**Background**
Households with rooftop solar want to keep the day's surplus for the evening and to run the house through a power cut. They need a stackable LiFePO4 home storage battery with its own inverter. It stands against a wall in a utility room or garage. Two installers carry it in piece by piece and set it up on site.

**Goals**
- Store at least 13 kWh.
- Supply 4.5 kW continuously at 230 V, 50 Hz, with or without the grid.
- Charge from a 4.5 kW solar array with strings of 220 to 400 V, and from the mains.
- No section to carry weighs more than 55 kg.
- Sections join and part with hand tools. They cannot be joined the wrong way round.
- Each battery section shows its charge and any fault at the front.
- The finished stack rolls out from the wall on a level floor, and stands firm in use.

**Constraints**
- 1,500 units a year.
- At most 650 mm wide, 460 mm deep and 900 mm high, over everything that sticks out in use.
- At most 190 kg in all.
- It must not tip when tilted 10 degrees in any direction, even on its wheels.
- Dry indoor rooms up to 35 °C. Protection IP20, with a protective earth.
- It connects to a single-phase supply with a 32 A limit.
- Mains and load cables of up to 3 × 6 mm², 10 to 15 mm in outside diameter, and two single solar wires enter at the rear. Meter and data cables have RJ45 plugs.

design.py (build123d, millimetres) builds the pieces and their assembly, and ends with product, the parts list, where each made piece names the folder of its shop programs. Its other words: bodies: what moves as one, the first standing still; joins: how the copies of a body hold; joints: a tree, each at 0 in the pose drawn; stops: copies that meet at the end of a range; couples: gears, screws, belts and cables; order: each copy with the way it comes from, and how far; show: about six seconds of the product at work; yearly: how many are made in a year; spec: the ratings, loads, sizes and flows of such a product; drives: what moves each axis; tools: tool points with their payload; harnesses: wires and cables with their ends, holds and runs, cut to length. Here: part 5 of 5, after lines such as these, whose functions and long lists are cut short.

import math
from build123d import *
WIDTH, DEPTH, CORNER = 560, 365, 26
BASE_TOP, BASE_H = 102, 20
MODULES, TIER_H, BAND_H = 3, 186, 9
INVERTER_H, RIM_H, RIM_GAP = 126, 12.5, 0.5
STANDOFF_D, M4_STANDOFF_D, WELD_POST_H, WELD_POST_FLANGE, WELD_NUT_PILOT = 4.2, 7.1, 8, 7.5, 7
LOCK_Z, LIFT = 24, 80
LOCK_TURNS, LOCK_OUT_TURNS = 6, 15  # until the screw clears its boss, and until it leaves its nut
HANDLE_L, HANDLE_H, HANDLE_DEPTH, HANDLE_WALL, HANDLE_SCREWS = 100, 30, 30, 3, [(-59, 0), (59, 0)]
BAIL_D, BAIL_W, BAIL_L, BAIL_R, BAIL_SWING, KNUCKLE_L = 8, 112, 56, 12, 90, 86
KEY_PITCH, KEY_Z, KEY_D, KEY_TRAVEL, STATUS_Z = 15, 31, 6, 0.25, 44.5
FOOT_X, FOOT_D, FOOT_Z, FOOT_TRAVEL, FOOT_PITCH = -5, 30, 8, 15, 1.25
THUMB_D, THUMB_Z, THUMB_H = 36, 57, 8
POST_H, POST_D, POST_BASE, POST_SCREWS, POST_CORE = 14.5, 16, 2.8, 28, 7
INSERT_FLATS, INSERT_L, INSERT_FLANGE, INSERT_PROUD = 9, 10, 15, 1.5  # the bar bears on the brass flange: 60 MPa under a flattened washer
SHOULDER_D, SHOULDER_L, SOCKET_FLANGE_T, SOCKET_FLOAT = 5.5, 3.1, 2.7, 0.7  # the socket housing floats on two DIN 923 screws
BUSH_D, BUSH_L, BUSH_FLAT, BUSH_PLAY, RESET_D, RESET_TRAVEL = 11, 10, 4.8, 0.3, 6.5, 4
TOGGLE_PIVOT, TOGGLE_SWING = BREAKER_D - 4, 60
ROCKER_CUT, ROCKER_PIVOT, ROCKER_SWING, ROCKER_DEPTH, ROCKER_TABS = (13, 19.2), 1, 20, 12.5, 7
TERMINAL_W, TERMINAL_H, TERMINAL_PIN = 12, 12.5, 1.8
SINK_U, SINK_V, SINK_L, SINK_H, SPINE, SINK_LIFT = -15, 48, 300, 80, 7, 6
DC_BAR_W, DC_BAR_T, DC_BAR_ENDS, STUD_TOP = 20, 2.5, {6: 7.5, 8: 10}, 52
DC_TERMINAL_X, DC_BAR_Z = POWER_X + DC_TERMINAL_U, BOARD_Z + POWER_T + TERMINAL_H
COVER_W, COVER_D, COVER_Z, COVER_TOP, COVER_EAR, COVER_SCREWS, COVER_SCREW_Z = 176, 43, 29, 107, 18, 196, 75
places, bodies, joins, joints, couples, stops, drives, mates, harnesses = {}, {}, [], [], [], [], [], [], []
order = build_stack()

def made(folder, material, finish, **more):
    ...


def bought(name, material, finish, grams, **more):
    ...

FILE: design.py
def thread(male, d, pitch, start, end):
    return [{"male": male, "d": d, "pitch": pitch, "from": [0, 0, start], "to": [0, 0, end]}]


def setting(word, value):
    """All joints with that word in their name, at one value."""
    return {joint["name"]: value for joint in joints if word in joint["name"]}


STEEL, GALVANISED, INSULATOR = "steel DC01", "galvanised steel DX51D", "PBT-GF30 V0"
BLOCK_NYLON = "PA6 V0"  # unfilled, as it must stretch over the pillars
BLACK, PALE = "#101113 paint", "#b4b6b7 paint"
CASTOR = "levelling castor with lead screw foot, nylon wheel 50 x 22, plate 73 x 73, 150 kg"  # over half the stack, should it rock on two
CELL = "rechargeable LiFePO4 prismatic cell 3.2 V 100 Ah, 160 x 50 x 116, with poles for laser welding"
DC_BREAKER, AC_BREAKER = "DC circuit breaker 1-pole 125 A 80 V 10 kA", "mains breaker with toggle, 2-pole C32 230 V 6 kA"
LOAD_BREAKER = "push-button thermal circuit breaker, 1-pole 25 A 250 V, bush M11 x 1, tabs 6.3"
ROCKER = "upright snap-in rocker switch 15 x 21, cut-out 13 x 19.2, 1-pole, 6 A"
KEY = "tactile switch 6 x 6 with round cap, 11 high, 1.6 N"
AXIAL_FAN = "brushless fan motor with impeller, ribbed frame 92 x 92 x 25, 4500 rpm, 12 V 4.7 W, 127 m3/h, 100 Pa"
FOLDING_HANDLE = "recessed sprung folding handle, dish 160 x 108 x 12, bail 8, stop at 90 degrees, 50 kg"
IGBT = "IGBT with diode 650 V 50 A, IKW50N65ES5, TO-247"
GLAND = "cable gland M25 x 1.5, cable 9 to 17 mm, nylon, IP68"
TIERS = [*[f"battery {n}" for n in range(1, MODULES + 1)], "inverter"]

product = {
    "name": "Stackable LiFePO4 home battery, 15.36 kWh, with 5 kW inverter",
    "yearly": 1500,
    "pieces": {
        "Base tray": made("base_tray", STEEL, BLACK),
        "Base channel": made("base_channel", STEEL, BLACK),
        "Rear base channel": made("rear_base_channel", STEEL, BLACK),
        "Base boss seat": made("boss_seat", "mild steel S235", BLACK),
        "Pin shield": made("pin_shield", "PC V0", "black plastic"),
        "Locating boss": made("locating_boss", "free-cutting steel 11SMnPb30", "zinc steel"),
        "Relieved boss": made("relieved_boss", "free-cutting steel 11SMnPb30", "zinc steel"),
        "Battery wall": made("battery_wall", STEEL, PALE),
        "Battery floor": made("battery_floor", STEEL, PALE),
        "Battery rib": made("floor_rib", STEEL, PALE),
        "Battery doubler": made("battery_doubler", STEEL, PALE),
        "Battery boss sleeve": made("battery_sleeve", "mild steel S235", PALE),
        "Battery boss seat": made("boss_seat", "mild steel S235", PALE),
        "Battery lid": made("battery_lid", STEEL, BLACK),
        "Lid gasket": made("lid_gasket", "foam", "black rubber"),
        "Handle": made("handle", "PA6-GF30 V0", "black plastic"),
        "Separator": made("separator", "G10 laminate", "yellow plastic"),
        "End pad": made("end_pad", "foam", "black rubber"),  # firm EVA
        "Floor liner": made("floor_liner", "PC V0", "black plastic"),
        "Top liner": made("top_liner", "PC V0", "black plastic"),
        "End plate": made("end_plate", "aluminium 6063-T6", "aluminium"),
        "Hoop": made("hoop", "stainless steel 304", "green paint", flexible=True),
        "Link carrier": made("link_carrier", "PC-ABS V0", "black plastic"),
        "Top bracket": made("top_bracket", "aluminium 5052-H32", PALE),
        "Cell link": made("cell_link", "aluminium 1050-H14", "aluminium"),
        "Row bridge": made("row_bridge", "copper ETP", "tin"),
        "Terminal bar": made("terminal_bar", "aluminium 1050-H14", "nickel"),
        "Terminal post": made("terminal_post", INSULATOR, "black plastic"),
        "Plus cap": made("terminal_cap", "silicone", "red rubber"),
        "Minus cap": made("terminal_cap", "silicone", "black rubber"),
        "Plug housing": made("plug_housing", INSULATOR, "black plastic"),
        "Socket housing": made("socket_housing", INSULATOR, "black plastic"),
        "Bus rod": made("bus_rod", "copper ETP", "silver"),
        "Earth rod": made("earth_rod", "brass C360", "nickel"),
        "Pin tip": made("pin_tip", INSULATOR, "black plastic"),
        "Bus frame": made("bus_frame", GALVANISED, "zinc steel"),
        "Breaker rail": made("breaker_rail", GALVANISED, "zinc steel"),
        "DC breaker cover": made("dc_breaker_cover", STEEL, PALE),
        "AC breaker cover": made("ac_breaker_cover", STEEL, BLACK),
        "BMS plate": made("bms_plate", "aluminium 5052-H32", "aluminium"),
        "Gap pad": made("gap_pad", "silicone", "grey rubber"),  # a soft, ceramic-filled grade of 3 W/mK
        "BMS board": made("bms_board", "FR4", "green"),
        "Lamp board": made("lamp_board", "FR4", "green"),
        "Lamp hood": made("lamp_hood", "PC-ABS V0", "black plastic"),
        "Port bracket": made("port_bracket", GALVANISED, "zinc steel"),
        "Port board": made("port_board", "FR4", "green"),
        "Inverter wall": made("inverter_wall", STEEL, BLACK),
        "Inverter floor": made("inverter_floor", STEEL, BLACK),
        "Inverter rib": made("floor_rib", STEEL, BLACK),
        "Inverter doubler": made("inverter_doubler", STEEL, BLACK),
        "Inverter boss sleeve": made("boss_sleeve", "mild steel S235", BLACK),
        "Lid rail": made("lid_rail", STEEL, BLACK),
        "Gland shelf": made("gland_shelf", STEEL, BLACK),
        "Inverter lid": made("inverter_lid", STEEL, BLACK),
        "Lid rib": made("lid_rib", STEEL, BLACK),
        "Terminal cover": made("terminal_cover", "PC V0", "black plastic"),
        "Overlay": made("overlay", "polyester film", "black plastic"),
        "Display frame": made("display_frame", "PC-ABS V0", "black plastic"),
        "Power board": made("power_board", "FR4", "green"),
        "Control board": made("control_board", "FR4", "green"),
        "Display board": made("display_board", "FR4", "green"),
        "Board liner": made("board_liner", "PC V0", "black plastic"),
        "Heat sink": made("heat_sink", "aluminium 6063-T6", "aluminium"),
        "Front heat sink": made("front_heat_sink", "aluminium 6063-T6", "aluminium"),
        "Baffle": made("baffle", GALVANISED, "zinc steel"),
        "Ferrite core": made("ferrite_core", "ceramic ferrite MnZn", "dark grey"),
        "Bobbin": made("bobbin", INSULATOR, "black plastic"),
        "Bobbin cheek": made("bobbin_cheek", "G10 laminate", "yellow plastic"),
        "Primary winding": made("primary_winding", "copper winding", "copper"),
        "Start tab": made("start_tab", "copper ETP", "tin"),
        "Finish tab": made("finish_tab", "copper ETP", "tin"),
        "Winding barrier": made("winding_barrier", "insulation winding", "yellow plastic"),
        "Secondary winding": made("secondary_winding", "copper winding", "copper"),
        "Margin tape": made("margin_tape", "insulation winding", "white plastic"),
        "Winding wrap": made("winding_wrap", "insulation winding", "yellow plastic"),
        "Choke core": made("choke_core", "powder core iron", "black"),  # the powder is Sendust, iron with 9% silicon and 6% aluminium
        "Choke winding": made("choke_winding", "copper winding", "copper"),
        "Choke disc": made("choke_disc", "G10 laminate", "yellow plastic"),
        "Choke sleeve": made("choke_sleeve", "filament-wound GRP", "yellow plastic"),
        "Choke cushion": made("choke_cushion", "silicone", "grey rubber"),
        "Air duct": made("air_duct", "PC V0", "black plastic"),
        "Fan plate": made("fan_plate", GALVANISED, "zinc steel"),
        "Breaker stand": made("breaker_stand", GALVANISED, "zinc steel"),
        "Power pin": made("power_pin", "copper ETP", "silver", threads=thread(True, 8, 1.25, STUD_TOP, DC_BAR_Z + 2)),
        "Earth pin": made("earth_pin", "brass C360", "nickel", threads=thread(True, 8, 1.25, STUD_TOP, DC_BAR_Z + 2)),
        "DC bar": made("dc_bar", "copper ETP", "tin"),
        "Fuse packer": made("fuse_packer", "copper ETP", "tin"),
        "Pin bar": made("pin_bar", "copper ETP", "tin"),
        "Bar guard": made("bar_guard", "PC V0", "black plastic"),
        "Terminal block": made("terminal_block", BLOCK_NYLON, "black plastic"),
        "Terminal pillar": made("terminal_pillar", "brass C360", "nickel"),
        "Castor plate": bought(CASTOR, "zinc steel", "zinc steel", 155),
        "Castor body": bought(CASTOR, "aluminium A380", "#a8a9a5 paint", 180),
        "Castor axle": bought(CASTOR, "zinc steel", "zinc steel", 17),
        "Castor wheel": bought(CASTOR, "PA6", "black plastic", 47),
        "Castor thumb wheel": bought(CASTOR, "zinc steel", "dark grey plastic", 29, threads=thread(True, 8, FOOT_PITCH, THUMB_Z, FOOT_Z + 10)),
        "Castor foot": bought(CASTOR, "zinc steel", "black rubber", 48, threads=thread(False, 8, FOOT_PITCH, THUMB_Z, FOOT_Z + 9)),
        "Handle dish": bought(FOLDING_HANDLE, "zinc steel", "black paint", 225),
        "Handle bail": bought(FOLDING_HANDLE, "zinc steel", "zinc steel", 124),
        "Cell": bought(CELL, "aluminium case, blue film", "blue plastic", 1946),
        "Cell plus pole": bought(CELL, "aluminium", "aluminium", 2.3),
        "Cell minus pole": bought(CELL, "aluminium", "aluminium", 2.3),
        "Plus rod sleeve": bought("adhesive-lined heat-shrink tube 19 to 6, red, 118 long", "polyolefin", "red plastic", 4),
        "Minus rod sleeve": bought("adhesive-lined heat-shrink tube 19 to 6, black, 118 long", "polyolefin", "black plastic", 4),
        "Contact band": bought("louvre contact band for an 8 mm pin, 200 A", "beryllium copper", "silver", 0.5, flexible=True),
        "Data plug": bought("blind-mating signal plug, D-shaped, 6 poles, one of them a short pilot, 2 A, with leads", "PBT-GF30 V0", "black plastic", 4),
        "Data socket": bought("blind-mating signal socket, D-shaped, 6 poles, 2 A, with leads", "PBT-GF30 V0", "black plastic", 4),
        "Grommet": bought("rubber grommet, hole 22, bore 17, panel 2", "rubber", "black rubber", 2),
        "DC breaker": bought(DC_BREAKER, "PA6-GF30 V0", "light grey plastic", 150),
        "DC breaker toggle": bought(DC_BREAKER, "PA6-GF30 V0", "black plastic", 3),
        "AC breaker": bought(AC_BREAKER, "PA6-GF30 V0", "light grey plastic", 132),
        "AC breaker toggle": bought(AC_BREAKER, "PA6-GF30 V0", "black plastic", 4),
        "Load breaker": bought(LOAD_BREAKER, "bakelite", "black plastic", 21, threads=thread(True, BUSH_D, 1, 0, BUSH_L)),
        "Reset button": bought(LOAD_BREAKER, "pa66", "white plastic", 0.5),
        "Panel nut": bought("panel nut M11 x 1, 14 across flats", "brass C360", "nickel", 1.6, threads=thread(False, BUSH_D, 1, 0, 2.5)),
        "Rocker housing": bought(ROCKER, "pa66", "black plastic", 2.8),
        "Rocker": bought(ROCKER, "pa66", "black plastic", 0.9),
        "Fuse": bought("sand-filled bolted fuse BS 88-4, 160 A 150 V DC 25 kA, M6 at 42", "ceramic", "white plastic", 25),
        "Inverter fuse": bought("sand-filled bolted fuse BS 88-4, 180 A 150 V DC 25 kA, M6 at 42", "ceramic", "white plastic", 25),
        "Lug 25 mm2 M6": bought("tubular cable lug 25 mm2, M6", "copper", "tin", 9),
        "Lug 6 mm2 M5": bought("tubular cable lug 4 to 6 mm2, M5", "copper", "tin", 2.5),
        "Lug 6 mm2 M6": bought("tubular cable lug 6 mm2, M6", "copper", "tin", 3),
        "Lug 6 mm2 M8": bought("tubular cable lug 6 mm2, M8", "copper", "tin", 3),
        "Board terminal": bought("solder-in power terminal M6, 150 A", "brass C360", "tin", 12, threads=thread(False, 6, 1, TERMINAL_H, 0)),
        "Thermistor": bought("NTC thermistor 10k, surface sensor 12 x 6 x 3, with leads", "epoxy", "black plastic", 0.5),
        "Light pipe": bought("panel light pipe 3 x 7.5, smoked", "PC", "#202224 plastic", 0.1),
        "Vent membrane": bought("self-adhesive ePTFE vent membrane 104 x 30 x 0.3", "PTFE", "light grey plastic", 0.6),
        "Tie mount": bought("self-adhesive cable tie mount 19 x 19", "pa66", "white plastic", 0.7),
        "LCD": bought("segment LCD with backlight, 62 x 36, 3.3 V 0.05 W", "glass", "#272a20 plastic", 22),
        "Key switch": bought(KEY, "pa6", "black plastic", 0.25),
        "Key": bought(KEY, "pom", "black plastic", 0.2),
        "MOSFET": bought("MOSFET 100 V 180 A 2 mohm, TO-247, 8 W", "epoxy", "black plastic", 6),
        "Solar IGBT": bought(f"{IGBT}, 38 W", "epoxy", "black plastic", 6),
        "Output IGBT": bought(f"{IGBT}, 28 W", "epoxy", "black plastic", 6),
        "Link IGBT": bought(f"{IGBT}, 16 W", "epoxy", "black plastic", 6),
        "Boost diode": bought("fast diode 650 V 60 A, TO-247, 15 W", "epoxy", "black plastic", 6),
        "Fan frame": bought(AXIAL_FAN, "pbt, glass-filled", "black plastic", 43.5),
        "Fan rotor": bought(AXIAL_FAN, "pbt, glass-filled", "dark grey plastic", 30),
        "Sink pad": bought("alumina insulating plate for two TO-247, without holes, 53 x 40 x 1, 24 W/mK", "alumina ceramic", "white plastic", 8),
        "Chip clip": bought("screw-on twin spring clip for TO-247, 2 x 60 N", "stainless spring steel 301", "steel", 7.7, flexible=True),
        "Sink foot": bought("male-female hexagon standoff M3 x 6 + 6, 5.5 across flats, brass", "brass", "brass", 1.4,
                            threads=thread(True, 3, 0.5, -0.75, -6) + thread(False, 3, 0.5, SINK_LIFT, 1.5)),
        "Sink standoff": bought("male-female hexagon standoff M3 x 8 + 6, 5.5 across flats, brass", "brass", "brass", 1.8,
                                threads=thread(True, 3, 0.5, -0.75, -6) + thread(False, 3, 0.5, 8, 2)),
        "Circlip": bought("shaft circlip DIN 471 8 x 0.8, groove 7.6 x 0.9", "spring steel", "blackened steel", 0.24, flexible=True),
        "Gland": bought(GLAND, "pa6", "black plastic", 19.3, threads=thread(True, 25, 1.5, 0, -9)),
        "Gland nut": bought("gland locknut M25 x 1.5, nylon", "pa6", "black plastic", 2.8, threads=thread(False, 25, 1.5, 0, 6)),
        "Weld post": bought("tapped weld stud M3, 6 x 8, ISO 13918 IT", "mild steel S235", "copper plated steel", 1.4, threads=thread(False, 3, 0.5, WELD_POST_H, 2)),
        "Earth tab": bought("weld-on earth tab 6.3 x 0.8, bent 45 degrees, DIN 46244", STEEL, "nickel", 0.9),
        "Rim screw": bought("countersunk cross-recessed screw M3 x 6, ISO 7046, black", "steel", "blackened steel", 0.4, threads=thread(True, 3, 0.5, -1.3, -6)),
        "Weld nut M5": bought("hexagon weld nut M5, DIN 929", "mild steel S235", "steel", 1.4, threads=thread(False, 5, 0.8, -0.7, 3.3)),
        "Insert M6": bought("moulded-in flanged hexagon insert M6 x 10, flange 15", "brass C360", "nickel", 4.6, threads=thread(False, 6, 1, POST_H, POST_H - INSERT_L)),
        "Conical washer M6": bought("conical washer M6, DIN 6796", "spring steel", "zinc steel", 1.4),
        "Conical washer M8": bought("conical washer M8, DIN 6796", "spring steel", "zinc steel", 3.1),
        "Shim ring M4": bought("shim ring 4 x 8 x 1, steel, DIN 988", "steel", "steel", 0.3),
        "Shim ring M6": bought("shim ring 6 x 12 x 1, steel, DIN 988", "steel", "steel", 0.7),
        "Earth stud": bought("hex flange bolt M6 x 20, class 8.8, zinc plated, DIN 6921", "steel, class 8.8", "zinc steel", 9, threads=thread(True, 6, 1, -1, -20)),
        "Flange nut M6": bought("serrated flange nut M6, class 8, zinc plated, DIN 6923", "steel, class 8", "zinc steel", 3.8, threads=thread(False, 6, 1, 0, 6)),
        "Flange nut M8": bought("flange nut M8, brass, DIN 6923", "brass C360", "brass", 8, threads=thread(False, 8, 1.25, 0, 8)),
        "Terminal bolt": {"bought": "ISO4017 M6x14"},
        "Row bolt": {"bought": "ISO4762 M6x130"},
        "Castor stud": {"bought": "STUD M6x12"},
        "Lock screw M5x10": {"bought": "ISO7380 M5x10"},
        "Lock screw M5x12": {"bought": "ISO7380 M5x12"},
        "Screw M3x6": {"bought": "ISO7045 M3x6"},
        "Screw M3x8": {"bought": "ISO7045 M3x8"},
        "Washer M3": {"bought": "ISO7089 M3"},
        "Washer M4": {"bought": "ISO7089 M4"},
        "Screw M4x8": {"bought": "ISO7045 M4x8"},
        "Screw M4x12": {"bought": "ISO7045 M4x12"},
        "Fan screw": bought("self-tapping fan screw 5 x 10, pan head", "steel", "zinc steel", 2.6, threads=thread(True, 5, -1.6, 0, -10)),
        "Choke bolt": {"bought": "ISO4762 M4x55"},
        "Long choke bolt": {"bought": "ISO4762 M4x100"},
        "Screw M5x10": {"bought": "ISO7045 M5x10"},
        "Shoulder screw": bought("slotted shoulder screw M4 x 3, DIN 923", "steel", "zinc steel", 2, threads=thread(True, 4, 0.7, -SHOULDER_L, -SHOULDER_L - 6)),
        "Spring washer M3": bought("spring lock washer M3, DIN 127 B, 3.1 x 6.2 x 0.8", "spring steel", "zinc steel", 0.11),
        "Spring washer M5": bought("spring lock washer M5, DIN 127 B, 5.1 x 9.2 x 1.2", "spring steel", "zinc steel", 0.36),
        "Clinch nut M3": {"bought": "CLINCH M3"},
        "Clinch nut M4": {"bought": "CLINCH M4"},
        "Clinch nut M6": {"bought": "CLINCH M6"},
        "Standoff M3x6": {"bought": "STANDOFF M3x6"},
        "Standoff M3x10": {"bought": "STANDOFF M3x10"},
        "Standoff M4x10": {"bought": "STANDOFF M4x10"},
    },
    "bodies": bodies,
    "joins": joins,
    "joints": joints,
    "stops": stops,
    "couples": couples,
    "drives": drives,
    # Supplies, and what reaches each load
    #   Cells, 51.2 V 100 A a module: plus by B+ to the breaker and by P+ to the plus rod;
    #     minus by B- through the BMS's shunt and transistors and the 160 A fuse, and by P- to the minus rod.
    #   Bus, 51.2 V 117 A: rod to rod up the stack, then by the inverter's pins and bars to the power board, plus through the 180 A fuse.
    #   Solar, 120 to 450 V 22 A: terminals 7 and 8, 4 mm2, to the buck-boost stage and the 410 V link; the string's isolator is the installer's.
    #   Mains, 230 V 30 A: terminals 1 and 2, 6 mm2, through the AC breaker and two relays in each pole.
    #   Load, 230 V 22 A: from the output filter and relays, 6 mm2, the live through the 25 A load breaker, to terminals 4 and 5.
    #   Earth: terminals 3 and 6 to the stud, by PE to the earth pin, down the earth rods, and by PE to each case;
    #     the inverter's lid by a wire of its own to the floor, the heat sinks by their feet, and off the grid the load's neutral by the bond relay.
    #   Fans, 12 V 0.39 A each: their own leads to a converter of their own on the power board, switched by the control board.
    #   The inverter's auxiliary supply is fed from the bus, the mains or the sun, whichever is there.
    #   Signals: cell taps, thermistors, wake switch, lamp board, port board and data inserts to the BMS;
    #     display, on switch and data plug to the control board; heat sink thermistors to the power board;
    #     5 V, gate signals and measurements by the ribbon between these two.
    "harnesses": harnesses,
    "order": order,
    "show": [
        {"move": setting("swivel", 180) | {f"wheel {n}": 180 for n in range(1, 5)}, "seconds": 0.8},
        {"move": setting("thumb", 360 * FOOT_Z / FOOT_PITCH), "seconds": 0.6},
        {"move": {"key 4": KEY_TRAVEL}, "seconds": 0.2},
        {"light": True, "move": {"key 4": 0} | setting("fan", 1440), "seconds": 1.2, "steady": True},
        {"move": setting("breaker", TOGGLE_SWING) | setting("switch", ROCKER_SWING) | setting("lock", 360 * LOCK_TURNS), "seconds": 0.6},
        {"move": setting("handle", BAIL_SWING), "seconds": 0.4},
        {"move": dict.fromkeys(TIERS, LIFT), "seconds": 1.4},
        {"move": dict.fromkeys(TIERS, 0), "seconds": 1.4},
        {"move": setting("breaker", 0) | setting("switch", 0) | setting("lock", 0) | setting("handle", 0), "seconds": 0.6},
    ],
    "spec": {
        "size": [WIDTH + 2 * HANDLE_WALL, DEPTH + COVER_D, BASE_TOP + MODULES * TIER_H + INVERTER_H],  # without screw heads and keys
        "grams": 161000,
        "volts": 230, "amps": 22, "hz": 50, "watts": 5000, "ka": 6, "watts_lost": 450, "cooling": "forced air",
        "ip": "IP20",
        "loads": [{"joint": "battery 1 left handle", "newtons": 255}, {"on": "Handle dish-1", "newtons": 255, "way": [0, 0, 1]}],  # half of a module's weight and of its contacts' grip
        # A module comes off when its four locks are out and the tiers above are off; one lock is named
        "swap": {"pull": [0, 0, 1], "grip": f"Handle bail-{2 * MODULES - 1}", "release": f"battery {MODULES} front left lock", "live": False, "tools": True},
        "mates": [
            ["Breaker rail-1", "DIN rail"], ["DC breaker-1", "DIN foot"], ["Gland shelf-1", "gland hole M25"], ["Gland-1", "gland M25"],
            ["Lug 25 mm2 M6-1", "lug M6"], ["Earth stud-1", "stud M6"], ["Earth pin-1", "stud M8"],
            ["Ferrite core-1", "ETD core 59"], ["Bobbin-1", "ETD bobbin 59"],
            ["AC breaker-1", "DIN foot"], ["Lug 6 mm2 M8-1", "lug M8"], ["Power pin-1", "stud M8"],
        ],
    },
}
